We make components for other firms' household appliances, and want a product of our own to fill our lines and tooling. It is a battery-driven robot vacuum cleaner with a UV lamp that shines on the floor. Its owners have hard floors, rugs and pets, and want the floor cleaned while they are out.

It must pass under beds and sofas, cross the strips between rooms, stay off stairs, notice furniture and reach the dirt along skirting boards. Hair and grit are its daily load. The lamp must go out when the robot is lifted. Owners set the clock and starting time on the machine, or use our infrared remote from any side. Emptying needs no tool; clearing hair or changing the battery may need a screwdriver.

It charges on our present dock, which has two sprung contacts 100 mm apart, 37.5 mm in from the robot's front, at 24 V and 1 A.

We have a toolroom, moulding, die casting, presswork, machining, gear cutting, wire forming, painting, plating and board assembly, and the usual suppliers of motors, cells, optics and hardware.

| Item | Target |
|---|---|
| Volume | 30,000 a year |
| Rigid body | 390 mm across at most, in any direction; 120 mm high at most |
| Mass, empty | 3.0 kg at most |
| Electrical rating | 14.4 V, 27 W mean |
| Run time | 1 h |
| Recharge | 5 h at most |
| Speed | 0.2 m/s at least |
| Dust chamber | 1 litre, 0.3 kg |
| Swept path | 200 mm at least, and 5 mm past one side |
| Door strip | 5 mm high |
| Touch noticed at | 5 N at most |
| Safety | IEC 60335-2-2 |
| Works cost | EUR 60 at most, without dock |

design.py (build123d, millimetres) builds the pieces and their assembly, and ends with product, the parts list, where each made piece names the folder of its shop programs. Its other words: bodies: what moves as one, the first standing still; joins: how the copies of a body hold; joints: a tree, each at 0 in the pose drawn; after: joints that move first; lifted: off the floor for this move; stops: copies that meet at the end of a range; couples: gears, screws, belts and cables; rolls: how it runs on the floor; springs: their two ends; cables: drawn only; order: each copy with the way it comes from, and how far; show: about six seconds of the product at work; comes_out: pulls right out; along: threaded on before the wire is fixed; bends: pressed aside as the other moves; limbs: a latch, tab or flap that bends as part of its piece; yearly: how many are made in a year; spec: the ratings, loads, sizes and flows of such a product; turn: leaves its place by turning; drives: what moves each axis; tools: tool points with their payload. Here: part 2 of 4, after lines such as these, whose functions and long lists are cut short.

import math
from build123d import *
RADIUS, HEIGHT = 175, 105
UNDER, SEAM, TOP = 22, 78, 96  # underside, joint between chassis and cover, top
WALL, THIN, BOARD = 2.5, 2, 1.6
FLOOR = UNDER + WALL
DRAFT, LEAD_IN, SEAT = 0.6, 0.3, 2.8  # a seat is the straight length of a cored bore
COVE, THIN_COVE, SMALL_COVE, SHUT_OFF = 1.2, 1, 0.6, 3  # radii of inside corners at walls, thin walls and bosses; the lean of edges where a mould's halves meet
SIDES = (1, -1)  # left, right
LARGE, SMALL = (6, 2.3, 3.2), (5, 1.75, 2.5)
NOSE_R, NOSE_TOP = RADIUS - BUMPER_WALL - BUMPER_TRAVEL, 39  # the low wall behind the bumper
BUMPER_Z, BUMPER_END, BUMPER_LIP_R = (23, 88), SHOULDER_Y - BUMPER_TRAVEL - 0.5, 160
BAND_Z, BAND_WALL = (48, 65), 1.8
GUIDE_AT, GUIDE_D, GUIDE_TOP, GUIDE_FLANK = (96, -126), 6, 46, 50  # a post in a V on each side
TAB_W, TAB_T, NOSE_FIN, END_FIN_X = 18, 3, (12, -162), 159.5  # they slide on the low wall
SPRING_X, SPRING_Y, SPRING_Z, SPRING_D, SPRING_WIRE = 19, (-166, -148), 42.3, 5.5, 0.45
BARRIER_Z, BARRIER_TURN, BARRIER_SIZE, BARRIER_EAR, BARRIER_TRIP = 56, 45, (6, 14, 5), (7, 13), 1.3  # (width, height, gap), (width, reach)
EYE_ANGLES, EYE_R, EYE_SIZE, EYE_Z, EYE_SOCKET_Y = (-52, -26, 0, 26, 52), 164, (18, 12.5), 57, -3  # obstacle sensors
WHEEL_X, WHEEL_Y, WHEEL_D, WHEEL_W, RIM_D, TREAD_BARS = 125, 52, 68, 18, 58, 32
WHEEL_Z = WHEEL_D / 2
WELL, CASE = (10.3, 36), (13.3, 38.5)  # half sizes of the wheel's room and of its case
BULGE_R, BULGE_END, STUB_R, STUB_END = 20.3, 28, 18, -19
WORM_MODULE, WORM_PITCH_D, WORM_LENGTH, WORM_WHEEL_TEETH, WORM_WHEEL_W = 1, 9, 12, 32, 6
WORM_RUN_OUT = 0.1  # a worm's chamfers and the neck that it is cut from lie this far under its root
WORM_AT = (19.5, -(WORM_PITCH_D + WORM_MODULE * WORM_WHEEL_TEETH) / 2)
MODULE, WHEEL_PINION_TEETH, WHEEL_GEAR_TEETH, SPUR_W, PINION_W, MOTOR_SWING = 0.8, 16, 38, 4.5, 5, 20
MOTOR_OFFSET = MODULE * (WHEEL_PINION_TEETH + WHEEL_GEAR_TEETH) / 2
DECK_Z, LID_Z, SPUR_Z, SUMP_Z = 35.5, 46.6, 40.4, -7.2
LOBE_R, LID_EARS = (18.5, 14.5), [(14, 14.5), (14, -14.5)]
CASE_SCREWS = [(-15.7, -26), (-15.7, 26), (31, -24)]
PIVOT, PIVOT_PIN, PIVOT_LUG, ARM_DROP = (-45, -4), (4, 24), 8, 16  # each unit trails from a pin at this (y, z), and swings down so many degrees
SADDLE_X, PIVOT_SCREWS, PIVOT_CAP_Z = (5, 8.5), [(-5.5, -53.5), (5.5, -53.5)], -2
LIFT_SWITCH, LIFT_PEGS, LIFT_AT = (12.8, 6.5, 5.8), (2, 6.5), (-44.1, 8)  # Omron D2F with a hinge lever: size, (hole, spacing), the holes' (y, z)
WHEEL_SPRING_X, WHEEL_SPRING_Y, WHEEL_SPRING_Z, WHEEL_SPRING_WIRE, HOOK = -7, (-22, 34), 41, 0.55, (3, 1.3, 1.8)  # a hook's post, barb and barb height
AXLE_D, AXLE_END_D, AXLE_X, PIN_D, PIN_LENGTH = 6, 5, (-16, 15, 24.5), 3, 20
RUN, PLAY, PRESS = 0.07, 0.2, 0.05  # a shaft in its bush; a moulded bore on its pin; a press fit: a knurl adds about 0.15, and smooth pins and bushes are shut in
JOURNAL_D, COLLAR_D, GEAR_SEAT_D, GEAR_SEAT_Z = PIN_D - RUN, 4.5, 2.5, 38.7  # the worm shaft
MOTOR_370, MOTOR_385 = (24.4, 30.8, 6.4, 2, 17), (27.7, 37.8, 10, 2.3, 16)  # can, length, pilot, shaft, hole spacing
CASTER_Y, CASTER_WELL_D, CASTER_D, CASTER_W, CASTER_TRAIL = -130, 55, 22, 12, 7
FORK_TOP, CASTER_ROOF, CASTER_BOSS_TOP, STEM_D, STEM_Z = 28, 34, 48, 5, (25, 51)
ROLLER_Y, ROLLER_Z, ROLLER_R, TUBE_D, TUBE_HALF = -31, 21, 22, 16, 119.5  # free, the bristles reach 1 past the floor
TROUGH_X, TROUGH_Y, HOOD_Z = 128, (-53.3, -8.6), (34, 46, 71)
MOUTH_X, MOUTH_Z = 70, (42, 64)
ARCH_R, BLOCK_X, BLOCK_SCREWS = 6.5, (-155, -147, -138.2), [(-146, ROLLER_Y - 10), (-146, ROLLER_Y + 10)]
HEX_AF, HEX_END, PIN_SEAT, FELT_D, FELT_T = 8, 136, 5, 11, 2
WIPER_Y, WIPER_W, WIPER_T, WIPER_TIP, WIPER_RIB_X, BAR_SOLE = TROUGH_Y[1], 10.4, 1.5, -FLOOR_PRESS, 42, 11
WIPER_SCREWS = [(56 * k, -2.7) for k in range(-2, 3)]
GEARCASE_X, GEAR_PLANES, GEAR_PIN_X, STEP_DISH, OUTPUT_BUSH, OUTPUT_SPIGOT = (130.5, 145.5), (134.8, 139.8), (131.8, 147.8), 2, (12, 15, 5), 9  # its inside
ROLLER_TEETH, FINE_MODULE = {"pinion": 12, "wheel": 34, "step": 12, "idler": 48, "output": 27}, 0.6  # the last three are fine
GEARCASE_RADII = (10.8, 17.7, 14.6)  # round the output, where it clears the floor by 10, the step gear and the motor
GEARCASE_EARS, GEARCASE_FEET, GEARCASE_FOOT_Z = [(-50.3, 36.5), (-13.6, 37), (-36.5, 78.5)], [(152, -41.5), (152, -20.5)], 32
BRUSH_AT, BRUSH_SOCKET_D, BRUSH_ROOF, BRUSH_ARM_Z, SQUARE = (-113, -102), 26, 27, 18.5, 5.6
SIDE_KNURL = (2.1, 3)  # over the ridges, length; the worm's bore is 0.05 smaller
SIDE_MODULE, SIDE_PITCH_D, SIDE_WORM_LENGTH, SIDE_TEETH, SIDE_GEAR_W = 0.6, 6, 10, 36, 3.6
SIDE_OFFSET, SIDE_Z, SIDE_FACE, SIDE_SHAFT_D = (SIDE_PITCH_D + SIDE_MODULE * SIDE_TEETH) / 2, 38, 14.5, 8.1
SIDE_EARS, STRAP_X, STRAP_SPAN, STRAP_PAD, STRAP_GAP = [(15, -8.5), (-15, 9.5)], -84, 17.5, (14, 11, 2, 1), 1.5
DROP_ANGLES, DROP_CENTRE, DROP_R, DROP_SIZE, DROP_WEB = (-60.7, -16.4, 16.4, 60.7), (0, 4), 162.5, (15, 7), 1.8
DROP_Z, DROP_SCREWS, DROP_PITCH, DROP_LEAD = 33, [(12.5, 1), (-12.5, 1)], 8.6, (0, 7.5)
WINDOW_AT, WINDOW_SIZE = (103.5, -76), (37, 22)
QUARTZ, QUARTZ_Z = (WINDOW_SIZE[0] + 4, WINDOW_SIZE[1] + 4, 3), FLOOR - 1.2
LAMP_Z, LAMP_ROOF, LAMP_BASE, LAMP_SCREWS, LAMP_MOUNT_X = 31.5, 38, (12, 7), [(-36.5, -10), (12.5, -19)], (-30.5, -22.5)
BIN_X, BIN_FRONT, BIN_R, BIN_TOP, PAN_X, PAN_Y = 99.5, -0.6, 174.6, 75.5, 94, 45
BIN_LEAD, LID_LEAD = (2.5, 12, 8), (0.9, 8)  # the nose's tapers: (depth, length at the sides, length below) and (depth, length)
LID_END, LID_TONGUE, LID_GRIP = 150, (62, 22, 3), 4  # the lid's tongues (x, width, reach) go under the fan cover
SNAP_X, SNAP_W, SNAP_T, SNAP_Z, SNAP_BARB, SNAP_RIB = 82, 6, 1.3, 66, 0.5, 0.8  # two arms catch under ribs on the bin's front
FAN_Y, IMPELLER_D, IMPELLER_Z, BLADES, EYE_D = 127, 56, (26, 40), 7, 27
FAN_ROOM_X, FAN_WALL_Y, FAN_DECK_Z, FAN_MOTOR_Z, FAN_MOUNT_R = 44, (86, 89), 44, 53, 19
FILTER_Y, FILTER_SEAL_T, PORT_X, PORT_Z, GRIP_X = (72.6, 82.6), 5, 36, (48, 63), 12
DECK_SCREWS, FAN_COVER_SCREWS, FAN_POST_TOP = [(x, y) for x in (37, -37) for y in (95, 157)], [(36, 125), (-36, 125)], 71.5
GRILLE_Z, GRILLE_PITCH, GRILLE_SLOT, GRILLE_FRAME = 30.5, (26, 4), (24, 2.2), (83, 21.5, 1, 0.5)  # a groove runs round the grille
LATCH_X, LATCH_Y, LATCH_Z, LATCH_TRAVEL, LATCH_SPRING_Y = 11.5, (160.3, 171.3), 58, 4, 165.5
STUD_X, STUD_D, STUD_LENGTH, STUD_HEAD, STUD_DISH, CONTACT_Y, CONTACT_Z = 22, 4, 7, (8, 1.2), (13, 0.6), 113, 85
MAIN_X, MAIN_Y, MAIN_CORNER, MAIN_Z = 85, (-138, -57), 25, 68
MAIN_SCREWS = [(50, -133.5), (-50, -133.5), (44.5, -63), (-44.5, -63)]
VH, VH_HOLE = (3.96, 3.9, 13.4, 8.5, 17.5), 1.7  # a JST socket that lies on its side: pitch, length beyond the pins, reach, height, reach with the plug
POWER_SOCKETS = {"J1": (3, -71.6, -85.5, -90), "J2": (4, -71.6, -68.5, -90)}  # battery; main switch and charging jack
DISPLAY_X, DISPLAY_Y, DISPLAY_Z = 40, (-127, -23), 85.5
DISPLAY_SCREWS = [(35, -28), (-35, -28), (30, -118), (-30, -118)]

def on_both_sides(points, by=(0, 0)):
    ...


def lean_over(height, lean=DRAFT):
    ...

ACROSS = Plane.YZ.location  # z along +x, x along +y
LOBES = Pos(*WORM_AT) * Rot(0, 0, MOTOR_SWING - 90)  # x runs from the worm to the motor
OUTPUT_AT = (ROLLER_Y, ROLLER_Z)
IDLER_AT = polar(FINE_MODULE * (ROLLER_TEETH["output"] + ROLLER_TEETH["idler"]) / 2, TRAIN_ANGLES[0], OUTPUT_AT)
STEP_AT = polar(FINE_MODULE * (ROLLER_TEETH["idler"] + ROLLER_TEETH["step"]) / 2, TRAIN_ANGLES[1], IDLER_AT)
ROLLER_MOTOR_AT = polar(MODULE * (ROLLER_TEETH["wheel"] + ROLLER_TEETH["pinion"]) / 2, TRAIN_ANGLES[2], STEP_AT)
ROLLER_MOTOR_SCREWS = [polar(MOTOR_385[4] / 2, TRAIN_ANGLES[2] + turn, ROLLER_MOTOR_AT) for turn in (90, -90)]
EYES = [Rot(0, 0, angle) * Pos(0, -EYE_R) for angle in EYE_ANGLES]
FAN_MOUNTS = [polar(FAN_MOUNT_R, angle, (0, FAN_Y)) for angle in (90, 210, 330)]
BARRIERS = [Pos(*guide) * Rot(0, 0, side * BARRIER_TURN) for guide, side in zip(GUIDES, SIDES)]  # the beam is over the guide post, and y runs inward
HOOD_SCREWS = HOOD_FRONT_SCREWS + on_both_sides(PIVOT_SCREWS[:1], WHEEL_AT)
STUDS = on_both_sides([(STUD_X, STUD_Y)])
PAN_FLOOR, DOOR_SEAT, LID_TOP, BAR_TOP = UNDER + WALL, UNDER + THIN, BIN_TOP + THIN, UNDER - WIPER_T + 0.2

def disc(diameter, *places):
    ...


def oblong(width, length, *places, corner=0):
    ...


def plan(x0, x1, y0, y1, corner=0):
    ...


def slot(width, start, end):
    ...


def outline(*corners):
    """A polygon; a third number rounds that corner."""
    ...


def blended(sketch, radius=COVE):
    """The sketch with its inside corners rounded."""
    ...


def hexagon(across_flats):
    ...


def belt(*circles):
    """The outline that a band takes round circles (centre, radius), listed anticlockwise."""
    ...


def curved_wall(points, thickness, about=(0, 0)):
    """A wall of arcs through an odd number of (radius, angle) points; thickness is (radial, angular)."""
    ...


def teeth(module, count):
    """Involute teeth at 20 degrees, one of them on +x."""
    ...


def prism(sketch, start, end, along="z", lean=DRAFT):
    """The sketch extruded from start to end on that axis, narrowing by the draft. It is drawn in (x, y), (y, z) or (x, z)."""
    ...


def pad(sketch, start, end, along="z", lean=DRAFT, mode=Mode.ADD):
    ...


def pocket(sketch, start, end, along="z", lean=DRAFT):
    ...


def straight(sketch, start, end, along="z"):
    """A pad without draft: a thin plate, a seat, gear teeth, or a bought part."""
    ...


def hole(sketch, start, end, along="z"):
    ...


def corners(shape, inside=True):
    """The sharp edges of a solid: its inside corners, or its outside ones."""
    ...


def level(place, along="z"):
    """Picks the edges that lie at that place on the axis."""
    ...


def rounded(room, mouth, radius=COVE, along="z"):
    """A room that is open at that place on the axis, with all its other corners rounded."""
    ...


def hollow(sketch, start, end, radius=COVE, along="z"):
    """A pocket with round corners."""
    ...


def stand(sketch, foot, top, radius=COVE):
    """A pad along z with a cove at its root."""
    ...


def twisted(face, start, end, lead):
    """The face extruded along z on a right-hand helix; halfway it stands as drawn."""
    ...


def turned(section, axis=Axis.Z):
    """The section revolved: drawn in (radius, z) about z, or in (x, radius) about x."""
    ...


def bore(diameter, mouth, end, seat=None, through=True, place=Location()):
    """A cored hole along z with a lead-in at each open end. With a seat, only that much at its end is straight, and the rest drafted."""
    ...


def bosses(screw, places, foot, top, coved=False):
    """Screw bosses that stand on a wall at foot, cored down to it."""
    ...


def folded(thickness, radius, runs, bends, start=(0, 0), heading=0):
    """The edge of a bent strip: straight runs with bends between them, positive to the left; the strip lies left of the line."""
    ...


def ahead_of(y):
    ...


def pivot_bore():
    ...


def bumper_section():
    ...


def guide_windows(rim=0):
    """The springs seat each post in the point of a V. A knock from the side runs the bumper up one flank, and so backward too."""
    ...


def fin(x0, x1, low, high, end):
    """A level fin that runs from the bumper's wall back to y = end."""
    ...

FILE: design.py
def make_bumper():
    (x, y), sole = GUIDE_AT, (NOSE_TOP, NOSE_TOP + THIN)
    with BuildPart() as bumper:
        add(fin(-NOSE_FIN[0] / 2, NOSE_FIN[0] / 2, *sole, NOSE_FIN[1]))  # fins, tabs and vanes
        for side, barrier in zip(SIDES, BARRIERS):
            add(fin(side * END_FIN_X, side * RADIUS, *sole, BUMPER_END - 1))
            add(fin(side * (x - TAB_W / 2), side * (x + TAB_W / 2), NOSE_TOP, NOSE_TOP + TAB_T, y + GUIDE_D) & prism(guide_windows(2.6), 0, SEAM, lean=0))
            add(fin(side * (x - 4), side * (x + 6), BARRIER_Z - 1.1, BARRIER_Z + 1.1, y + GUIDE_D) & prism(barrier * plan(-50, 50, -50, -BARRIER_TRIP), 0, SEAM, lean=0))
        hole(guide_windows(), NOSE_TOP - 1, GUIDE_TOP)
        pad(oblong(6.5, 2, *on_both_sides([(SPRING_X, SPRING_Z)])), -RADIUS, SPRING_Y[0], "y")  # spring seats
        pad(disc(3.8, *on_both_sides([(SPRING_X, SPRING_Z)])), -RADIUS, SPRING_Y[0] + 3, "y")
        Cylinder(RADIUS - BAND_WALL - 0.1, 2 * SEAM, mode=Mode.INTERSECT)
        add(turned(bumper_section()) & prism(ahead_of(BUMPER_END), 0, TOP, lean=0))
        for eye in EYES:  # windows for the obstacle sensors
            box = (eye * plan(-EYE_SIZE[0] / 2 - 2, EYE_SIZE[0] / 2 + 2, EYE_R - RADIUS + BAND_WALL, 2)).bounding_box()
            front = -math.sqrt(RADIUS ** 2 - max(box.min.X, -box.max.X, 0) ** 2) - 1
            pocket(plan(box.min.X - 0.6, box.max.X + 0.6, BAND_Z[0] + 0.8, BAND_Z[1] - 0.8), front, box.max.Y + 4, "y")
    return bumper.part


BAND_PARTING = EYE_Z - EYE_SIZE[1] / 2 - 1.2


def make_bumper_band():
    low, high, seat, half = BAND_Z[0] + 0.35, BAND_Z[1] - 0.35, RADIUS - BAND_WALL, EYE_SIZE[0] / 2
    with BuildPart() as band:
        add(turned(outline((seat, low), (RADIUS, low), (RADIUS, BAND_PARTING), (RADIUS - 0.16, high), (seat + 0.16, high), (seat, BAND_PARTING))))
        pad(ahead_of(BUMPER_END), low, high, mode=Mode.INTERSECT)
        for eye in EYES:  # card slots
            rails = oblong(2.9, 11.4, *on_both_sides([(half + 0.35, -4.1)]))
            rails -= plan(-half + 0.5, half - 0.5, -20, -BOARD - 1.6) + plan(-half + 1.2, half - 1.2, -20, 20)
            pad(eye * (rails & disc(2 * RADIUS - 1.8, (0, EYE_R))), BAND_PARTING, EYE_Z + EYE_SIZE[1] / 2)
            pocket(eye * plan(-half - 0.15, half + 0.15, -BOARD - 0.15, 0.15), high, EYE_Z - EYE_SIZE[1] / 2)
    return band.part


def coil(diameter, wire, length):
    with BuildPart() as spring:
        straight(disc(diameter) - disc(diameter - 2 * wire), 0, length)
    return spring.part


def make_bumper_spring():
    return coil(SPRING_D, SPRING_WIRE, SPRING_Y[1] - SPRING_Y[0])


def make_obstacle_board():
    with BuildPart() as board:
        straight(oblong(*EYE_SIZE), 0, BOARD)
    return board.part


# Drop sensors, lamp and boards

def make_drop_lens():
    """One of a sensor's two, on the +x side of the web."""
    beside_web = plan(DROP_WEB / 2 + 0.1, DROP_SIZE[0], -DROP_SIZE[1], DROP_SIZE[1])
    with BuildPart() as lens:
        pad(oblong(DROP_SIZE[0] + 1.6, DROP_SIZE[1] + 1.4, corner=3) & beside_web, FLOOR, DROP_Z)
        straight(oblong(DROP_SIZE[0] - 0.2, DROP_SIZE[1] - 0.2, corner=2.4) & beside_web, UNDER + 0.2, FLOOR)
        pocket(disc(4.5, (DROP_PITCH / 2, 0)), DROP_Z, UNDER + 1.5)
    return lens.part


DROP_OUTLINE = [(-15.5, -3.5), (-13, -4.5), (13, -4.5), (15.5, -3.5), (15.5, 4), (8, 11), (-8, 11), (-15.5, 4)]


def make_drop_board():
    with BuildPart() as board:
        straight(outline(*DROP_OUTLINE), 0, BOARD)
        hole(disc(SMALL[2], *DROP_SCREWS), 0, BOARD)
    return board.part


MAIN_OUTLINE = [(-MAIN_X + MAIN_CORNER, MAIN_Y[0]), (MAIN_X - MAIN_CORNER, MAIN_Y[0]), (MAIN_X, MAIN_Y[0] + MAIN_CORNER), (MAIN_X, MAIN_Y[1]), (-MAIN_X, MAIN_Y[1]), (-MAIN_X, MAIN_Y[0] + MAIN_CORNER)]


def make_main_board():
    with BuildPart() as board:
        straight(outline(*MAIN_OUTLINE), 0, BOARD)
        hole(disc(LARGE[2], *MAIN_SCREWS), 0, BOARD)
        for ways, x, y, angle in POWER_SOCKETS.values():
            hole(Pos(x, y) * Rot(0, 0, angle) * disc(VH_HOLE, *(((k - (ways - 1) / 2) * VH[0], 0) for k in range(ways))), 0, BOARD)
    return board.part


DISPLAY_OUTLINE = [(-DISPLAY_X, DISPLAY_Y[0]), (DISPLAY_X, DISPLAY_Y[0]), (DISPLAY_X, DISPLAY_Y[1]), (-DISPLAY_X, DISPLAY_Y[1])]


def make_display_board():
    with BuildPart() as board:
        straight(outline(*DISPLAY_OUTLINE), 0, BOARD)
        hole(disc(SMALL[2], *DISPLAY_SCREWS), 0, BOARD)
    return board.part


def lamp_notches():
    return prism(oblong(4, 8, (LAMP_MOUNT_X[0] - 1.3, 0)), FLOOR, LAMP_Z + 2.5) + prism(oblong(4, 13, (LAMP_MOUNT_X[1] + 1.3, 0)), FLOOR, LAMP_Z + 3.5)


def make_lamp_holder():
    half, end = WINDOW_SIZE[1] / 2 + 1, WINDOW_SIZE[0] / 2 + 1
    with BuildPart() as holder:
        body = plan(LAMP_MOUNT_X[0] - 2.4, end + 2.7, -half - 2.7, half + 2.7, 2)
        pad(body, LAMP_ROOF, FLOOR)
        straight(body + [slot(7, (x, y), (0.85 * x, 0.6 * y)) for x, y in LAMP_SCREWS], LAMP_ROOF, LAMP_ROOF + THIN)
        hollow(plan(LAMP_MOUNT_X[0] - 0.3, LAMP_MOUNT_X[1] + 0.3, -half - 0.3, half + 0.3) + plan(-end - 0.5, end + 0.5, -half - 0.3, half + 0.3), FLOOR, LAMP_ROOF)
        hole(oblong(QUARTZ[0] + 0.4, QUARTZ[1] + 0.4), FLOOR, QUARTZ_Z + QUARTZ[2])  # this rebate backs the pane against a push from below
        add(lamp_notches(), mode=Mode.SUBTRACT)
        straight(disc(REFLECTOR_HOLE - 0.2), LAMP_ROOF, LAMP_ROOF - 1.5)
        hole(disc(SMALL[2], *LAMP_SCREWS), LAMP_ROOF, LAMP_ROOF + THIN)
    return holder.part


def make_lamp_mount():
    with BuildPart() as mount:
        straight(plan(-WINDOW_SIZE[1] / 2 - 1, WINDOW_SIZE[1] / 2 + 1, FLOOR, LAMP_ROOF, 1.5), *LAMP_MOUNT_X, "x")
        fillet(corners(mount.part, inside=False), COVE)
        hole(oblong(LAMP_BASE[0] - 0.5, LAMP_BASE[1] - 0.5, (0, LAMP_Z), corner=1), *LAMP_MOUNT_X, "x")
    return mount.part


REFLECTOR_T, REFLECTOR_BEND, REFLECTOR_RADIUS, REFLECTOR_RUNS, REFLECTOR_LENGTH, REFLECTOR_HOLE = 0.3, 60, 0.6, (12, 9), 37, 2.5


def make_reflector():
    with BuildPart() as reflector:
        half = folded(REFLECTOR_T, REFLECTOR_RADIUS, (REFLECTOR_RUNS[0] / 2, REFLECTOR_RUNS[1]), (REFLECTOR_BEND,))
        straight(half + half.mirror(Plane.YZ), -REFLECTOR_LENGTH / 2, REFLECTOR_LENGTH / 2, "x")
        hole(disc(REFLECTOR_HOLE), 0, REFLECTOR_T)
    return reflector.part


# Wheel units, drawn for the left side

def gear_room(wall=0):
    """The plan of the room for worm and worm wheel."""
    x, y = WORM_AT
    return slot(13 + 2 * wall, (x, y), (x, 12.5)) + plan(0 if wall else x - 6.5, x, y - 6.5 - wall, 19 + wall)


def lobes(wall=0):
    return disc(2 * (LOBE_R[0] - wall)) + disc(2 * (LOBE_R[1] - wall), (MOTOR_OFFSET, 0))


def case_plan():
    return oblong(2 * CASE[0], 2 * CASE[1], corner=3) + gear_room(2.4)


def wheel_slot():
    return prism(oblong(2 * WELL[0], 2 * WELL[1], corner=1), 0, -25)


def slot_core(side):
    """The mould's core fills the wheel slot down to the cradle's sole, and round its two drums."""
    reach = side * WELL[0]
    drums = turned(outline((-2 * reach, 0), (2 * reach, 0), (2 * reach, BULGE_R), (reach / 2, BULGE_R), (-reach / 2, STUB_R), (-2 * reach, STUB_R)), Axis.X)
    return wheel_slot() & (drums + prism(oblong(2 * CASE[0], 2 * CASE[1]), 0, SUMP_Z - THIN, lean=0))


CASE_HOOK_TOP = WHEEL_SPRING_Z + 3.5


def case_window():
    """The mould reaches through it to the hook's barb."""
    post, barb, barb_h = HOOK
    return prism(oblong(post + 0.6, barb + 1, (WHEEL_SPRING_X, WHEEL_SPRING_Y[0] - post - barb / 2)), DECK_Z, CASE_HOOK_TOP - barb_h, lean=SHUT_OFF)


def make_left_wheel_case():
    top, (post, barb, barb_h) = DECK_Z + THIN, HOOK
    columns = Sketch() + [slot(7.2, (x, y), (x - math.copysign(3, x), y)) for x, y in CASE_SCREWS]
    with BuildPart() as case:
        pad(blended(case_plan() + columns, SMALL_COVE), DECK_Z, 0)
        straight(blended(case_plan() + columns, SMALL_COVE), DECK_Z, top)
        pad(LOBES * (lobes() + disc(5.6, *LID_EARS)), DECK_Z, LID_Z)
        fillet(corners(case.part).filter_by(level(top)), SMALL_COVE)
        hollow(LOBES * blended(lobes(1.9), THIN), LID_Z, top, THIN_COVE)
        hollow(oblong(2 * WELL[0], 2 * WELL[1]) + gear_room(), 0, DECK_Z)
        hole(disc(AXLE_D + 3), -CASE[0] - 1, CASE[0] + 1, "x")
        pad(oblong(post, post, (WHEEL_SPRING_X, WHEEL_SPRING_Y[0] - post / 2)), top, CASE_HOOK_TOP)
        straight(oblong(post - 0.4, barb + 1, (WHEEL_SPRING_X, WHEEL_SPRING_Y[0] - post - (barb - 1) / 2)), CASE_HOOK_TOP - barb_h, CASE_HOOK_TOP)
        add(case_window(), mode=Mode.SUBTRACT)
        pocket(disc(4, *CASE_SCREWS), top, 10.5)
        pocket(disc(LARGE[1], *CASE_SCREWS), 0, 8.5)
        pocket(LOBES * disc(SMALL[1], *LID_EARS), LID_Z, top)
        hole(disc(PIN_D + 2 - PRESS, WORM_AT), DECK_Z, top)
        hole(LOBES * (disc(MOTOR_370[2] + 0.1, (MOTOR_OFFSET, 0)) + disc(LARGE[2], *((MOTOR_OFFSET, side * MOTOR_370[4] / 2) for side in SIDES))), DECK_Z, top)
    return case.part


def make_right_wheel_case():
    with BuildPart() as case:
        add(mirror(make_left_wheel_case(), Plane.YZ, mode=Mode.PRIVATE))
    return case.part


def pivot_holes(reach):
    return [prism(disc(PIVOT_PIN[0] - PRESS, PIVOT), side * (SADDLE_X[1] - 1), side * reach, "x", 0) for side in SIDES]


def make_left_wheel_cradle():
    sole, (x, y), swing = SUMP_Z - THIN, CASE_SCREWS[2], math.radians(ARM_DROP)
    stop_y = PIVOT[0] + (WHEEL_Z + PIVOT[1] - FLOOR + (-WALL - PIVOT[1]) * math.cos(swing)) / math.sin(swing)  # this edge of the outer ear lands on the chassis
    drum = lambda x0, x1, radius, edge: turned(outline((x0, 0), (x1, 0), (x1, radius, edge), (x0, radius)), Axis.X)
    with BuildPart() as cradle:
        add([drum(0, BULGE_END + 0.1, BULGE_R, 3), drum(0, STUB_END - 0.1, STUB_R, 3)])
        pad(plan(STUB_END, BULGE_END, -25, 25), 0, -25, mode=Mode.INTERSECT)
        pad(oblong(2 * CASE[0] - 0.6, 2 * CASE[1] - 0.6, corner=2.7) + gear_room(2.1), 0, sole)
        ears = [slot(7.4, (x, y), (x / 2, y)) for x, y in CASE_SCREWS] + [plan(x - 8, x + 3.7, y, stop_y + 0.09)]
        pad(case_plan() + plan(STUB_END, 0, -26, 26) + ears, 0, -WALL, lean=2)
        for side in SIDES:
            pad(plan(side * (SADDLE_X[1] + 0.1), side * (PIVOT_PIN[1] / 2), PIVOT[0] - PIVOT_LUG / 2, -WELL[1] - 1), 0, -PIVOT_LUG)
        add(pivot_holes(PIVOT_PIN[1]), mode=Mode.SUBTRACT)
        add(wheel_slot(), mode=Mode.SUBTRACT)
        hollow(gear_room(), 0, SUMP_Z, THIN_COVE)
        for radius, x0, x1 in ((BULGE_R, WORM_AT[0] - 6.4, BULGE_END - 2.1), (STUB_R, STUB_END + 2, -CASE[0] + 0.3)):
            add(rounded(prism(disc(2 * (radius - WALL)), x0, x1, "x", 0) & prism(plan(x0, x1, -25, 25), 0, -25), 0, THIN_COVE), mode=Mode.SUBTRACT)
        hole(disc(AXLE_D + 3), -CASE[0] - 1, CASE[0] + 1, "x")
        hole(disc(PIN_D + 2 - PRESS, WORM_AT), SUMP_Z, sole)
        hole(disc(LARGE[2], *CASE_SCREWS), -WALL, 0)
    return cradle.part


def make_right_wheel_cradle():
    with BuildPart() as cradle:
        add(mirror(make_left_wheel_cradle(), Plane.YZ, mode=Mode.PRIVATE))
    return cradle.part


LIFT_HOLES = on_both_sides([(LIFT_PEGS[1] / 2, LIFT_AT[0])])


def make_pivot_cap():
    """It holds the pin in its saddle, and carries the lift switch."""
    half, top = SADDLE_X[1], PIVOT_CAP_Z + THIN
    with BuildPart() as cap:
        straight(plan(-half, half, PIVOT_SCREWS[0][1] - 3.8, PIVOT[0] + PIVOT_LUG / 2, 1), PIVOT_CAP_Z, top)
        straight(oblong(half - SADDLE_X[0], PIVOT_LUG - 2, *on_both_sides([(sum(SADDLE_X) / 2, PIVOT[0])])), PIVOT[1], PIVOT_CAP_Z)
        pad(oblong(2.6, PIVOT_LUG - 1, *((x, PIVOT[0]) for x, _ in LIFT_HOLES)), top, LIFT_AT[1])
        pad(disc(LIFT_PEGS[0] + 0.08, *LIFT_HOLES), LIFT_AT[1], LIFT_AT[1] + LIFT_SWITCH[2], lean=0.5)
        hole(pivot_bore(), -half - 1, half + 1, "x")
        hole(disc(LARGE[2], *PIVOT_SCREWS), PIVOT_CAP_Z, top)
    return cap.part


def make_wheel_spring():  # its hooks are left off
    return coil(SPRING_D, WHEEL_SPRING_WIRE, WHEEL_SPRING_Y[1] - WHEEL_SPRING_Y[0])


CAP_D = 19


def make_gear_lid():
    with BuildPart() as lid:
        straight(lobes() + disc(5.6, *LID_EARS), 0, THIN)
        hole(disc(CAP_D + 0.2, (MOTOR_OFFSET, 0)) + disc(SMALL[2], *LID_EARS), 0, THIN)
        hole(disc(CAP_D + 3.4, (MOTOR_OFFSET, 0)), 0, 1)
    return lid.part


def make_clear_cap():
    radius = CAP_D / 2
    with BuildPart() as cap:
        add(turned(outline((0, 0), (radius + 1.5, 0), (radius + 1.5, 1), (radius, 1), (radius - 0.1, 5, 2), (0, 5))))
        add(turned(outline((0, 0), (radius - 1.3, 0), (radius - 1.4, 3.7, 0.8), (0, 3.7))), mode=Mode.SUBTRACT)
    return cap.part


def make_wheel_hub():
    with BuildPart() as hub:
        for side in SIDES:
            pad(disc(RIM_D), 0, side * WHEEL_W / 2)
            spokes = oblong(RIM_D, 1.5, *(Rot(0, 0, 60 * k) for k in range(3)))
            hollow(disc(RIM_D - 4.4) - disc(AXLE_D + 5) - spokes, side * WHEEL_W / 2, side * 1.2)
            bore(AXLE_D - RUN - PRESS, side * WHEEL_W / 2, 0, seat=SEAT, through=False)
    return hub.part


def make_tyre():
    grooves = oblong(3.6, 2.4, *(Rot(0, 0, 360 * (k + 0.5) / TREAD_BARS) * Pos(WHEEL_D / 2, 0) for k in range(TREAD_BARS)))
    with BuildPart() as tyre:
        add(turned(outline((RIM_D / 2, 0), (RIM_D / 2 - lean_over(WHEEL_W / 2), WHEEL_W / 2), (WHEEL_D / 2 - 0.2, WHEEL_W / 2, 1), (WHEEL_D / 2, 0),
                           (WHEEL_D / 2 - 0.2, -WHEEL_W / 2, 1), (RIM_D / 2 - lean_over(WHEEL_W / 2), -WHEEL_W / 2))))
        hole(grooves, -WHEEL_W / 2, WHEEL_W / 2)
    return tyre.part


def stepped(start, *steps, edge=0.4):
    """The profile of a shaft from start through (diameter, end) steps, with both ends chamfered."""
    points = [(diameter / 2, z) for (diameter, end), begin in zip(steps, (start, *(end for _, end in steps))) for z in (begin, end)]
    (first, _), (last, end) = points[0], points[-1]
    return [(0, start), (first - edge, start), (first, start + edge), *points[1:-1], (last, end - edge), (last - edge, end), (0, end)]


def shaft(profile):
    with BuildPart() as part:
        add(turned(outline(*profile)))
    return part.part


AXLE_PROFILE = stepped(AXLE_X[0], (AXLE_D - RUN, AXLE_X[1]), (AXLE_END_D, AXLE_X[2]))
WORM_SHAFT_PROFILE = stepped(SUMP_Z - 1.8, (JOURNAL_D, WORM_LENGTH / 2), (COLLAR_D, DECK_Z - 1.3), (JOURNAL_D, GEAR_SEAT_Z), (GEAR_SEAT_D, LID_Z - 0.8), edge=0.3)
PIN_PROFILE = stepped(0, (JOURNAL_D, PIN_LENGTH), edge=0.3)


def make_wheel_axle():
    return shaft(AXLE_PROFILE)


def make_worm_shaft():
    """Driving one way, the worm bears on the lower bush; the other way, the thick middle bears on the upper one."""
    return shaft(WORM_SHAFT_PROFILE)


def make_axle_pin():
    """For the caster wheel and the roller's idle end; knurled at its top."""
    return shaft(PIN_PROFILE)


def worm_teeth(module, count, worm_diameter, start, end):
    """Teeth that lean by the lead angle of their worm."""
    return twisted(teeth(module, count), start, end, math.pi * count * worm_diameter)


def spur(module, count, width, hole_d, hub, hub_ends, seat=None, toothed=None):
    """A moulded gear from z = 0 to width, cored between hub and rim from above."""
    rim = module * (count - 2.5) - 4
    with BuildPart() as gear:
        add(toothed or prism(teeth(module, count), 0, width, lean=0))
        if rim > hub + 3:
            pocket(disc(rim) - disc(hub), width, THIN)
        for start, end in zip((0, width), hub_ends):
            if end != start:
                pad(disc(hub), start, end)
        bore(hole_d, hub_ends[1], hub_ends[0], seat)
    return gear.part


def make_worm_wheel():
    helical = worm_teeth(WORM_MODULE, WORM_WHEEL_TEETH, WORM_PITCH_D, 0, WORM_WHEEL_W)
    return spur(WORM_MODULE, WORM_WHEEL_TEETH, WORM_WHEEL_W, AXLE_END_D - PRESS, 9.5, (-1.5, 8), SEAT, helical)


def make_wheel_gear():
    return spur(MODULE, WHEEL_GEAR_TEETH, SPUR_W, GEAR_SEAT_D - PRESS, 6.5, (GEAR_SEAT_Z - SPUR_Z, LID_Z - 0.8 - SPUR_Z))


def make_wheel_pinion():
    with BuildPart() as pinion:
        straight(teeth(MODULE, WHEEL_PINION_TEETH), 0, PINION_W)
        pocket(disc(7.8) - disc(5), PINION_W, 1.8)
        bore(MOTOR_370[3] - PRESS, PINION_W, 0)
    return pinion.part


def worm_groove(module):
    """Depth, and width at the root, of a worm's groove of 40 degrees."""
    return 2.25 * module, round(module * (math.pi / 2 + 0.04 - 2.5 * math.tan(math.radians(20))), 2)


def worm(module, pitch_diameter, length, hole_d):
    """A single-start, right-handed worm; its groove crosses +x at z = 0. Its ends are chamfered to the root, so that the thread runs out blunt."""
    lead, tip, (depth, root_width) = math.pi * module, pitch_diameter / 2 + module, worm_groove(module)
    mouth = root_width / 2 + (depth + 0.1) * math.tan(math.radians(20))
    groove = Plane.XZ * outline((tip - depth, -root_width / 2), (tip + 0.1, -mouth), (tip + 0.1, mouth), (tip - depth, root_width / 2))
    turn = Solid.sweep(groove.face(), Wire(Edge.make_helix(lead, lead, tip)), is_frenet=True)
    turns = math.ceil(length / 2 / lead) + 1
    with BuildPart() as part:
        straight(Rot(0, 0, 100) * disc(2 * tip), -length / 2, length / 2)
        chamfer(part.edges().filter_by(GeomType.CIRCLE), depth + WORM_RUN_OUT)
        for k in range(-turns, turns):
            add(Pos(0, 0, k * lead) * turn, mode=Mode.SUBTRACT)
        hole(disc(hole_d), -length / 2, length / 2)
    return part.part


WHEEL_WORM, SIDE_WORM = (WORM_MODULE, WORM_PITCH_D, WORM_LENGTH, PIN_D - 0.1), (SIDE_MODULE, SIDE_PITCH_D, SIDE_WORM_LENGTH, SIDE_KNURL[0] - PRESS)


def make_wheel_worm():
    return worm(*WHEEL_WORM)


# Caster

def fork_section(inset=0):
    return outline((0, 7 + inset), (11.5 - 0.5 * inset, 7 + inset, 4 - inset), (CASTER_WELL_D / 2 - 2 - inset, UNDER + 0.4 * inset, 5 - inset), (CASTER_WELL_D / 2 - 1.9 - inset, FORK_TOP), (0, FORK_TOP))


def fork_slot(wall=0):
    return plan(-CASTER_W / 2 - 0.5 - wall, CASTER_W / 2 + 0.5 + wall, CASTER_TRAIL - CASTER_D / 2 - 1 - wall, CASTER_TRAIL + CASTER_D / 2 + 1 + wall, 1 + wall)


def make_caster_fork():
    roof = CASTER_D + 1
    with BuildPart() as fork:
        add(turned(fork_section()))
        add(turned(fork_section(THIN)) - prism(fork_slot(THIN), 7, roof + THIN), mode=Mode.SUBTRACT)
        pad(disc(STEM_D + 4.6), roof + 1, CASTER_ROOF - 1)
        pocket(fork_slot(), 7, roof)
        bore(STEM_D - PRESS, CASTER_ROOF - 1, STEM_Z[0], through=False)
        hole(disc(JOURNAL_D - PRESS, (CASTER_TRAIL, CASTER_D / 2)), -30, 30, "x")
    return fork.part


def make_caster_wheel():
    radius, half = CASTER_D / 2, CASTER_W / 2
    with BuildPart() as wheel:
        add(turned(outline((0, -half), (radius - 0.9, -half, 1.5), (radius, 0), (radius - 0.9, half, 1.5), (0, half))))
        for side in SIDES:
            bore(JOURNAL_D + PLAY, side * half, 0, seat=SEAT, through=False)
            pocket(disc(CASTER_D - 6.4) - disc(PIN_D + 4), side * half, side, lean=3)
    return wheel.part


STEM_GROOVE = (4, CASTER_BOSS_TOP + 0.4, CASTER_BOSS_TOP + 1.15)  # for an E-clip DIN 6799
STEM_PROFILE = stepped(STEM_Z[0], (STEM_D, STEM_Z[1]))


def make_caster_stem():
    with BuildPart() as stem:
        add(turned(outline(*STEM_PROFILE)))
        hole(disc(STEM_D + 1) - disc(STEM_GROOVE[0]), *STEM_GROOVE[1:])
    return stem.part


# Roller, hood and wiper

def mouth():
    return plan(-MOUTH_X, MOUTH_X, *MOUTH_Z, 3)


def hood_body(inset=0):
    rim, low, high = HOOD_Z
    front, back = TROUGH_Y[0] - 2.2 + inset, TROUGH_Y[1] + WALL - 1.1 * inset
    trough = prism(outline((front, rim), (front + 0.3, low - inset, 10 - inset), (back + 5, low - inset), (back + 5, rim)), -140, 140, "x", 0)
    funnel = prism(outline((ROLLER_Y - 15 + 1.3 * inset, low - 5), (ROLLER_Y + 12 + 0.5 * inset, high - inset, 8 - inset), (back + 5, high - inset), (back + 5, low - 5)), -100, 100, "x", 0)
    funnel &= prism(outline((-90 + inset, low - 5), (90 - inset, low - 5), (78 - 0.7 * inset, high - inset + 0.1), (-78 + 0.7 * inset, high - inset + 0.1)), -60, 10, "y", 0)
    return (trough + funnel) & prism(plan(-TROUGH_X - 2.2 + inset, TROUGH_X + 2.2 - inset, front - 1, back), rim, high)


def make_brush_hood():
    with BuildPart() as hood:
        add(hood_body())
        fillet(corners(hood.part), COVE)
        straight(Sketch() + [slot(7, (x, y), (x, y + math.copysign(7, ROLLER_Y - y))) for x, y in HOOD_SCREWS], HOOD_Z[0], HOOD_Z[0] + THIN)
        add(rounded(hood_body(WALL), HOOD_Z[0]), mode=Mode.SUBTRACT)
        hole(mouth(), TROUGH_Y[1] - 1, TROUGH_Y[1] + 4, "y")
        hole(disc(LARGE[2], *HOOD_SCREWS), HOOD_Z[0], HOOD_Z[0] + THIN)
    return hood.part


def make_roller_tube():
    with BuildPart() as tube:
        straight(disc(TUBE_D) - disc(TUBE_D - 2 * THIN), -TUBE_HALF, TUBE_HALF)
    return tube.part


def roller_plug(neck_end):
    """Spigot, flange and neck; z counts from the tube's end."""
    pad(disc(TUBE_D - 2 * THIN - 0.05), 0, -8)
    straight(disc(21), 0, THIN)
    pad(disc(10.5), THIN, neck_end - TUBE_HALF)


def make_drive_plug():
    with BuildPart() as plug:
        roller_plug(GEARCASE_X[0] - 0.3)
        fillet(corners(plug.part).filter_by(level(THIN)), COVE)
        pad(hexagon(HEX_AF - 0.1), GEARCASE_X[0] - 0.3 - TUBE_HALF, HEX_END - TUBE_HALF)
        hollow(disc(7.4), -8, 8)
        hollow(disc(4), 8, HEX_END - TUBE_HALF - THIN)
    return plug.part


def make_idle_plug():
    neck_end = -BLOCK_X[2] - 3.7
    with BuildPart() as plug:
        roller_plug(neck_end)
        pocket(disc(7.4), -8, PIN_SEAT - THIN)
        bore(JOURNAL_D - PRESS, neck_end - TUBE_HALF, PIN_SEAT, through=False)
    return plug.part


def make_felt_washer():
    with BuildPart() as washer:
        straight(disc(FELT_D) - disc(PIN_D), 0, FELT_T)
    return washer.part


def make_end_block():
    with BuildPart() as block:
        pad(disc(2 * ARCH_R - 0.3, OUTPUT_AT), BLOCK_X[2], BLOCK_X[1], "x")
        pad(plan(ROLLER_Y - 14, ROLLER_Y + 14, UNDER - WALL - 0.1, UNDER), BLOCK_X[2], BLOCK_X[0], "x")
        bore(PIN_D + 2 - PRESS, BLOCK_X[2], BLOCK_X[1] + 1.5, seat=5, through=False, place=Pos(0, *OUTPUT_AT) * ACROSS)
        hole(block_seats(), UNDER - WALL - 1, UNDER - THIN)
        hole(disc(LARGE[2], *BLOCK_SCREWS), UNDER - WALL - 1, UNDER + 1)
    return block.part


def block_seats():
    return disc(6.2, *BLOCK_SCREWS)


def gearcase_outline(wall=0):
    return belt(*((centre, radius - wall) for centre, radius in zip((OUTPUT_AT, STEP_AT, ROLLER_MOTOR_AT), GEARCASE_RADII)))

def make_roller_gearcase():
    back, face = GEARCASE_X
    with BuildPart() as case:
        pad(gearcase_outline(-0.15) + disc(5.6, *GEARCASE_EARS), face, back, "x")
        hollow(gearcase_outline(1.75), face, back + THIN, THIN_COVE, "x")
        straight(disc(OUTPUT_BUSH[1] + 2 * THIN, OUTPUT_AT), back + THIN, back + OUTPUT_BUSH[2], "x")
        bore(OUTPUT_BUSH[1] - PRESS, back + OUTPUT_BUSH[2], back, seat=SEAT, place=Pos(0, *OUTPUT_AT) * ACROSS)
        for centre, plane, seat in ((STEP_AT, GEAR_PLANES[0] + STEP_DISH, None), (IDLER_AT, GEAR_PLANES[1], SEAT)):
            pad(disc(PIN_D + 2.7, centre), back + THIN, plane - 0.3, "x")
            bore(PIN_D - 0.03, plane - 0.3, GEAR_PIN_X[0], seat, through=False, place=Pos(0, *centre) * ACROSS)
        hole(disc(MOTOR_385[2] + 0.1, ROLLER_MOTOR_AT) + disc(2.7, *ROLLER_MOTOR_SCREWS), back, face, "x")
        pocket(disc(SMALL[1], *GEARCASE_EARS), face, back + THIN, "x")
    return case.part


def make_gearcase_cover():
    face, outside = GEARCASE_X[1], GEARCASE_X[1] + THIN
    with BuildPart() as cover:
        straight(gearcase_outline(-0.15) + disc(5.6, *GEARCASE_EARS), face, outside, "x")
        pad(disc(OUTPUT_SPIGOT, OUTPUT_AT), face, face - 4, "x")
        pocket(disc(OUTPUT_SPIGOT - 3.6, OUTPUT_AT), outside, face - 2.3, "x")
        for x, y in GEARCASE_FEET:  # forked feet
            pad(plan(y - 4.5, y + 4.5, GEARCASE_FOOT_Z - 0.05, GEARCASE_FOOT_Z + WALL + 0.05), outside, x + 3.5, "x")
            hole(slot(LARGE[2], (x, y), (x + 5, y)), GEARCASE_FOOT_Z - 1, GEARCASE_FOOT_Z + 4)
        pad(disc(PIN_D + 3, IDLER_AT, STEP_AT), outside, GEAR_PIN_X[1] + 1.5, "x")  # blind seats shut the gear pins in
        hole(disc(PIN_D + 0.1, IDLER_AT, STEP_AT), face, GEAR_PIN_X[1] + 0.3, "x")
        hole(disc(SMALL[2], *GEARCASE_EARS), face, outside, "x")
    return cover.part


GEAR_WIDTH = GEARCASE_X[1] - 0.3 - GEAR_PLANES[1]


def make_roller_pinion():
    return spur(MODULE, ROLLER_TEETH["pinion"], SPUR_W, MOTOR_385[3] - PRESS, 5, (0, SPUR_W))


def make_step_gear():
    step = GEAR_PLANES[1] - GEAR_PLANES[0]
    with BuildPart() as gear:
        straight(teeth(MODULE, ROLLER_TEETH["wheel"]), 0, STEP_DISH + THIN)
        pocket(disc(MODULE * (ROLLER_TEETH["wheel"] - 2.5) - 4), 0, STEP_DISH)
        straight(teeth(FINE_MODULE, ROLLER_TEETH["step"]), STEP_DISH + THIN, step + GEAR_WIDTH)
        bore(PIN_D + PLAY, STEP_DISH, step + GEAR_WIDTH)
    return gear.part


def make_idler_gear():
    return spur(FINE_MODULE, ROLLER_TEETH["idler"], GEAR_WIDTH, PIN_D + PLAY, 7, (0, GEAR_WIDTH))


def make_output_gear():
    mouth_z, shoulder = GEARCASE_X[0] + 0.1 - GEAR_PLANES[1], GEARCASE_X[0] + OUTPUT_BUSH[2] + 0.2 - GEAR_PLANES[1]
    floor = HEX_END + 0.3 - GEAR_PLANES[1]
    with BuildPart() as gear:
        pad(teeth(FINE_MODULE, ROLLER_TEETH["output"]), GEAR_WIDTH, 0)
        pad(disc(13.4), 0, shoulder)
        pad(disc(OUTPUT_BUSH[0] - PLAY / 2), shoulder, mouth_z)
        pocket(disc(OUTPUT_SPIGOT + 0.25), GEAR_WIDTH, floor + 1.8)
        pocket(hexagon(HEX_AF + 0.1), mouth_z, floor)
    return gear.part


def make_wiper():
    y, t, half = WIPER_Y, WIPER_T, TROUGH_X + 1
    blade = outline((y, UNDER), (y + WIPER_W, UNDER), (y + WIPER_W, UNDER - t), (y + t, UNDER - t), (y + t - 0.1, 9), (y - 8.2, WIPER_TIP), (y - 9, WIPER_TIP + 0.6), (y - 0.1, 9.8))
    with BuildPart() as wiper:
        straight(blade, -half, half, "x")
        for x in (WIPER_RIB_X, -WIPER_RIB_X):
            straight(outline((y + 0.5, 15), (y - 6, 3.1), (y + 0.5, 9.5)), x - 1.5, x + 1.5, "x")
        hole(disc(4.4, *WIPER_SCREWS), UNDER - t, UNDER)
    return wiper.part


def make_wiper_bar():
    y, top, half = WIPER_Y + WIPER_T + 0.05, BAR_TOP, TROUGH_X + 1
    with BuildPart() as bar:
        pad(plan(-half, half, y, y + 10.1), top, BAR_SOLE)
        hollow(plan(-half + THIN, half - THIN, y + 1.9, y + 8.3), BAR_SOLE, top - THIN)
        hole(disc(4.5, *WIPER_SCREWS), top - THIN - COVE, top - THIN)  # flat seats for the screws' heads
        straight(disc(4.2, *WIPER_SCREWS), top, UNDER)
        hole(disc(SMALL[2] - 0.1, *WIPER_SCREWS), top - THIN, UNDER)
    return bar.part


# Side brush

def side_box_plan(wall=0):
    return disc(24.4 + 2 * wall) + plan(-6.7 - wall, SIDE_FACE - 2 + wall, 4 - wall, SIDE_OFFSET + 4.4 + wall, 0.5 + wall)


def side_box_flange():
    return side_box_plan(1.95) + [slot(6.6, ear, (ear[0] / 2, ear[1] / 2)) for ear in SIDE_EARS]


def motor_pilot():
    return prism(disc(MOTOR_370[2] + 0.1, (SIDE_OFFSET, SIDE_Z)), SIDE_FACE - 3, SIDE_FACE + 1, "x", 0)


def make_side_gearbox():
    sole = BRUSH_ROOF + WALL
    with BuildPart() as box:
        pad(side_box_plan(1.8), SIDE_Z - THIN, sole, lean=1)
        pad(side_box_flange(), SIDE_Z, SIDE_Z - THIN, lean=2)
        pocket(side_box_plan(), SIDE_Z, sole + 1.8)
        straight(disc(12), BRUSH_ROOF, sole + 4.8)
        bore(SIDE_SHAFT_D + 0.1, sole + 4.8, BRUSH_ROOF, seat=1)
        hole(disc(SMALL[2], *SIDE_EARS), SIDE_Z - THIN, SIDE_Z)
        add(motor_pilot(), mode=Mode.SUBTRACT)
    return box.part


def make_side_gearbox_lid():
    roof = SIDE_Z + 4.3
    with BuildPart() as lid:
        pad(side_box_flange(), SIDE_Z, SIDE_Z + THIN, lean=2)
        pad(side_box_plan(1.8), SIDE_Z + THIN, roof + 1.8, lean=1)
        straight(disc(10.5), roof, roof + 3.5)
        pocket(side_box_plan(), SIDE_Z, roof)
        hole(disc(7.2), roof, roof + 2)
        hole(disc(SMALL[2], *SIDE_EARS), SIDE_Z, SIDE_Z + THIN)
        add(motor_pilot(), mode=Mode.SUBTRACT)
    return lid.part


def strap_arch(wall=0):
    """Round the motor's can, with a flat crown for the pad."""
    half, crown_z = STRAP_PAD[1] / 2 + 0.5 + wall, MOTOR_370[0] / 2 + STRAP_GAP + wall
    return disc(MOTOR_370[0] + PLAY + 2 * wall) + outline((-half - 0.5, 0), (half + 0.5, 0), (half, crown_z), (-half, crown_z))


def make_strap_pad():
    with BuildPart() as rubber:
        straight(oblong(*STRAP_PAD[:2], corner=STRAP_PAD[3]), 0, STRAP_PAD[2])
    return rubber.part


def make_motor_strap():
    can = MOTOR_370[0]
    with BuildPart() as strap:
        straight(strap_arch(THIN) + plan(-STRAP_SPAN - 4, STRAP_SPAN + 4, 0, THIN), -9, 9, "x")
        pad(oblong(16, 2 * STRAP_SPAN + 8, corner=4), 0, can, mode=Mode.INTERSECT)
        hole(strap_arch(), -9, 9, "x")
        hole(disc(LARGE[2], (0, STRAP_SPAN), (0, -STRAP_SPAN)), 0, THIN)
    return strap.part


def make_side_worm():
    return worm(*SIDE_WORM)


SQUARE_END = BRUSH_ARM_Z - 0.5


def make_side_gear():
    with BuildPart() as gear:
        add(worm_teeth(SIDE_MODULE, SIDE_TEETH, SIDE_PITCH_D, SIDE_Z - SIDE_GEAR_W / 2, SIDE_Z + SIDE_GEAR_W / 2))
        pocket(disc(17), SIDE_Z + SIDE_GEAR_W / 2, SIDE_Z)
        straight(disc(10), SIDE_Z - 3.5, SIDE_Z)
        pad(disc(9.4), SIDE_Z, SIDE_Z + 4)
        straight(disc(7), SIDE_Z + 4, SIDE_Z + 6)
        pad(disc(SIDE_SHAFT_D), SIDE_Z - 3.5, BRUSH_ROOF - 0.3)
        pad(oblong(SQUARE, SQUARE, corner=0.5), BRUSH_ROOF - 0.3, SQUARE_END)
        pocket(disc(4.6), SIDE_Z + 6, BRUSH_ROOF + 1.2)
        pocket(disc(SMALL[1]), SQUARE_END, BRUSH_ROOF - 0.3)
    return gear.part


TUFT_D, TUFT_SEAT, ARM_END, TUFT_KNEE = 2.5, 10.5, 17, 18.5


def make_side_brush_hub():
    z = BRUSH_ARM_Z
    with BuildPart() as hub:
        add(turned(outline((0, z - 2.5), (9.5, z - 2.5, 1.5), (10.5, z), (10.3, z + 2.5), (4.8, z + 2.5), (4.7, BRUSH_ROOF - 1), (0, BRUSH_ROOF - 1))))
        straight(disc(5, (0, z)), -ARM_END, ARM_END, "x")
        straight(disc(5, (0, z)), -ARM_END, ARM_END, "y")
        pocket(disc(17.4) - disc(9.7), z + 2.5, z - 0.7)
        pocket(oblong(SQUARE + PLAY, SQUARE + PLAY), BRUSH_ROOF - 1, SQUARE_END)
        hole(disc(SMALL[2]), z - 2.5, SQUARE_END)
        for along in "xy":
            for side in SIDES:
                hole(disc(TUFT_D, (0, z)), side * TUFT_SEAT, side * ARM_END, along)
    return hub.part


# Bin and fan

def bin_plan(inset=0):
    """Its nose is tapered, to find the bay."""
    (depth, length, _), x, front = BIN_LEAD, BIN_X - inset, BIN_FRONT + inset
    left = [(x - depth, front, 4.5 - inset), (x, front + length, 20 - inset), (x, 200)]
    return outline(*left, *((-x, *rest) for x, *rest in left[::-1])) & disc(2 * (BIN_R - inset))


def bin_chin(inset=0):
    """What the lead-in takes off under the nose."""
    (depth, _, length), sole = BIN_LEAD, FLOOR + 0.1 + inset
    return prism(outline((BIN_FRONT - length, sole + 2 * depth), (BIN_FRONT - length, sole - 1), (BIN_FRONT + length, sole - 1), (BIN_FRONT + length, sole)), -RADIUS, RADIUS, "x", 0)


def fan_room(wall=0, front=FILTER_Y[0] - 2.4):
    return plan(-FAN_ROOM_X - wall, FAN_ROOM_X + wall, front, 200)


def port():
    """From the filter into the fan room."""
    return plan(-PORT_X, PORT_X, *PORT_Z, 2)


def grille():
    return oblong(*GRILLE_SLOT, *((i * GRILLE_PITCH[0], GRILLE_Z + j * GRILLE_PITCH[1]) for i in (-1, 0, 1) for j in range(4)), corner=0.8)


def grille_frame():
    width, height, groove, _ = GRILLE_FRAME
    middle = (0, GRILLE_Z + 1.5 * GRILLE_PITCH[1])
    return oblong(width, height, middle, corner=2) - oblong(width - 2 * groove, height - 2 * groove, middle, corner=2 - groove)


def grille_slots():
    groove = prism(grille_frame(), BIN_R + 1, BIN_R - 9, "y", 0) - prism(disc(2 * (BIN_R - GRILLE_FRAME[3])), BIN_TOP, UNDER)
    return prism(grille(), BIN_R + 1, BIN_R - 9, "y") + groove


def latch_notch():
    return prism(plan(-LATCH_X + 1.1, LATCH_X - 1.1, LATCH_Y[1] - 1, 230), BIN_TOP, LATCH_Z - LATCH_TRAVEL)


def bin_pan(radius, inset=0):
    return plan(-PAN_X + inset, PAN_X - inset, PAN_Y + inset, 200, 4 - inset) & disc(2 * radius)


def bin_rooms():
    """The dirt chamber with a channel for the filter, and the fan room. Their corners are round, except at the lips that the filter's frame lies against."""
    (wall_y, wall_back), shelf = FAN_WALL_Y, FLOOR + 0.1 + WALL
    pan = prism(bin_pan(BIN_R - THIN, THIN), shelf, PAN_FLOOR, lean=25) & prism(bin_plan(THIN), BIN_TOP, PAN_FLOOR)
    walls = fan_room(2.8) - fan_room(0, wall_back) - plan(-FAN_ROOM_X, FAN_ROOM_X, FILTER_Y[0], wall_y) - plan(-FAN_ROOM_X + 5, FAN_ROOM_X - 5, 0, wall_y - 1)
    rooms = prism(bin_plan(THIN), BIN_TOP, shelf) - bin_chin(WALL) + pan - prism(walls, PAN_FLOOR, BIN_TOP)
    sharp = lambda edge: level(BIN_TOP)(edge) or abs(edge.center().Y - FILTER_Y[0]) < 3 and abs(edge.center().X) < FAN_ROOM_X + 1
    return [room.fillet(COVE, corners(room, inside=False).filter_by(sharp, reverse=True)) for room in rooms.solids()]


def make_bin():
    ledge = FLOOR + 0.1
    with BuildPart() as bin_part:
        pad(bin_plan(), BIN_TOP, ledge)
        add(bin_chin(), mode=Mode.SUBTRACT)
        fillet(bin_part.edges().filter_by(level(ledge)).filter_by(Axis.Y), COVE)  # clear of the coves in the bay
        pad(bin_pan(BIN_R - 1), ledge, UNDER, lean=25)
        add(bin_rooms(), mode=Mode.SUBTRACT)

        # In the fan room: the port from the filter, the scroll and the deck's bosses
        hole(port(), *FAN_WALL_Y, "y")
        stand(curved_wall([(30.5, 60), (32.3, 150), (34, 240), (35.3, 300), (37.5, 365)], (1.8, 0), (0, FAN_Y)), PAN_FLOOR, FAN_DECK_Z, SMALL_COVE)
        bosses(LARGE, DECK_SCREWS, PAN_FLOOR, FAN_DECK_Z, coved=True)

        # Ribs for the lid's snaps, mouth, exhaust grille and latch window
        rib = outline((BIN_FRONT - SNAP_RIB, BIN_TOP), (BIN_FRONT - SNAP_RIB + 0.1, SNAP_Z + SNAP_RIB), (BIN_FRONT + 0.3, SNAP_Z - 0.2), (BIN_FRONT + 0.3, BIN_TOP))
        add(prism(rib, -BIN_X, BIN_X, "x", 0) & prism(oblong(SNAP_W + 2, 6, *on_both_sides([(SNAP_X, BIN_FRONT)])), BIN_TOP, SNAP_Z - 1))
        hole(mouth(), BIN_FRONT - 1, BIN_FRONT + 4, "y")
        add(grille_slots(), mode=Mode.SUBTRACT)
        add(latch_notch(), mode=Mode.SUBTRACT)
    return bin_part.part


SNAP_FACE = BIN_FRONT - SNAP_RIB - 0.1  # the arms' inner face


def snap_lanes():
    """Each arm tapers toward its barb, and so does its window."""
    return prism(oblong(SNAP_W + lean_over(LID_TOP - SNAP_Z, SHUT_OFF), 8, *on_both_sides([(SNAP_X, BIN_FRONT)])), LID_TOP, SNAP_Z - 2, lean=SHUT_OFF)


def snap_windows():
    """The mould reaches through them to the barbs; the bin's rim closes them."""
    section = outline((SNAP_FACE - 0.1, LID_TOP), (SNAP_FACE, SNAP_Z + SNAP_RIB + 0.1), (SNAP_FACE + 1.4, SNAP_Z + SNAP_RIB - 1.3), (SNAP_FACE + 2.1, LID_TOP))
    return prism(section, -BIN_X, BIN_X, "x", 0) & snap_lanes()


def make_bin_lid():
    chamber = lambda inset: (bin_plan(inset) & ahead_of(LID_END - inset)) - fan_room(inset + 0.8, FILTER_Y[0] - inset)
    (tongue_x, tongue_w, reach), front, barb = LID_TONGUE, BIN_FRONT - LID_GRIP, SNAP_FACE + 0.1 + SNAP_BARB
    arm = outline((SNAP_FACE - SNAP_T - 0.15, BIN_TOP), (SNAP_FACE - SNAP_T, SNAP_Z - 1.5), (SNAP_FACE - 0.2, SNAP_Z - 1.5), (barb, SNAP_Z), (barb, BIN_TOP))
    with BuildPart() as lid:
        tabs = oblong(2 * GRIP_X, 2 * LID_GRIP, (0, BIN_FRONT), corner=2) + oblong(SNAP_W + 5, 5.2, *on_both_sides([(SNAP_X, BIN_FRONT)]), corner=1)
        straight((bin_plan() + tabs & ahead_of(LID_END)) - fan_room(1.5, sum(FAN_WALL_Y) / 2 - 0.15), BIN_TOP, LID_TOP)
        hole(outline((front, LID_TOP - LID_LEAD[0]), (front + LID_LEAD[1], LID_TOP), (front, LID_TOP)), -RADIUS, RADIUS, "x")
        straight(chamber(THIN + 0.2) - chamber(THIN + 1.7) - oblong(2 * GRIP_X + 3, 20, (0, FILTER_Y[0])), BIN_TOP, BIN_TOP - 3)
        straight(oblong(150, 1.3, (0, 25), (0, 50)), BIN_TOP, BIN_TOP - 3)
        straight(oblong(tongue_w, 2 * reach, *on_both_sides([(tongue_x, LID_END)])), BIN_TOP, BIN_TOP - 1.5)
        add(prism(arm, -BIN_X, BIN_X, "x", 0) & snap_lanes())
        add(snap_windows(), mode=Mode.SUBTRACT)
    return lid.part


def make_fan_cover():
    with BuildPart() as cover:
        straight(bin_plan() & (fan_room(1.2, sum(FAN_WALL_Y) / 2 + 0.15) + plan(-BIN_X, BIN_X, LID_END + 0.3, 200)), BIN_TOP, LID_TOP)
        pad(disc(10, *FAN_COVER_SCREWS), BIN_TOP, FAN_POST_TOP)
        pocket(disc(6.6, *FAN_COVER_SCREWS), LID_TOP, FAN_POST_TOP + THIN)
        hole(disc(LARGE[2], *FAN_COVER_SCREWS), FAN_POST_TOP, LID_TOP)
        straight(disc(STUD_DISH[0] + 1, *STUDS), BIN_TOP, BIN_TOP - 2)
        pocket(disc(STUD_DISH[0], *STUDS), LID_TOP, LID_TOP - STUD_DISH[1], lean=45)  # the head stands proud in its dish, so the contact bears on metal only
        hole(disc(STUD_HEAD[0] + 0.2, *STUDS), LID_TOP - STUD_HEAD[1], LID_TOP)
        hole(disc(STUD_D - PRESS, *STUDS), BIN_TOP - 2, LID_TOP)
        hole(plan(-7.3, 7.3, LATCH_Y[1] - 3.8, LATCH_Y[1] + 0.8), BIN_TOP, LID_TOP)
    return cover.part


def make_fan_deck():
    top, rim = FAN_DECK_Z + THIN, BIN_R - THIN - 0.5
    with BuildPart() as deck:
        straight(fan_room(0, FAN_WALL_Y[1]), FAN_DECK_Z, top)
        bosses(SMALL, FAN_MOUNTS, top, FAN_MOTOR_Z)
        pad(disc(7, *FAN_COVER_SCREWS), top, FAN_POST_TOP)
        pocket(disc(3.6, *FAN_COVER_SCREWS), FAN_DECK_Z, FAN_POST_TOP - 11)
        pocket(disc(LARGE[1], *FAN_COVER_SCREWS), FAN_POST_TOP, FAN_POST_TOP - 9)
        guide = plan(-LATCH_X - 2.2, LATCH_X + 2.2, LATCH_Y[0] - 2.2, 200) - plan(-LATCH_X - PLAY / 2, LATCH_X + PLAY / 2, LATCH_Y[0] - PLAY / 2, 200)
        pad(guide & ahead_of(190), top, BIN_TOP)
        fillet(corners(deck.part).filter_by(lambda edge: edge.length > 11), SMALL_COVE)
        pad(disc(2 * rim), FAN_DECK_Z, BIN_TOP, mode=Mode.INTERSECT)
        fillet(deck.edges().filter_by_position(Axis.Z, FAN_DECK_Z, top, (False, False)).filter_by(lambda edge: abs(edge.center().X) > FAN_ROOM_X - 1), COVE)
        hole(disc(EYE_D + 4, (0, FAN_Y)) + disc(LARGE[2], *DECK_SCREWS), FAN_DECK_Z, top)
        straight(disc(4, (0, LATCH_SPRING_Y)), top, top + 3)
    return deck.part


def blades(grown=0):
    return Sketch() + [curved_wall([(r, a + 360 * k / BLADES) for r, a in ((12.5 - grown, -40 * grown / 12.5), (20, -26), (IMPELLER_D / 2 - 0.5, -44))], (0, 115)) for k in range(BLADES)]


def make_impeller():
    low, high = IMPELLER_Z
    with BuildPart() as impeller:
        straight(disc(IMPELLER_D), low, low + 1.5)
        pad(blades(), low + 1.5, high + 0.5)
        pad(disc(7), low + 1.5, low + 10)
        bore(MOTOR_385[3] - 0.035, low + 10, low + 1.5, through=False)
    return impeller.part


def make_impeller_shroud():
    low = IMPELLER_Z[1]
    with BuildPart() as shroud:
        straight(disc(IMPELLER_D), low, low + 1.6)
        pad(disc(EYE_D + 3), low + 1.6, FAN_DECK_Z + 1.5)
        pocket(disc(EYE_D + 0.1), low, FAN_DECK_Z + 1.5)
        hole(blades(), low, low + 0.5)
    return shroud.part


FILTER_X, FILTER_Z = FAN_ROOM_X - 0.2, (PAN_FLOOR, BIN_TOP - 0.2)


def filter_room():
    (front, back), (low, high) = FILTER_Y, FILTER_Z
    return rounded(prism(plan(-FILTER_X + 1.8, FILTER_X - 1.8, low + 1.8, high - 1.8), front - 1, back - 1.5, "y"), front - 1, THIN_COVE, "y")
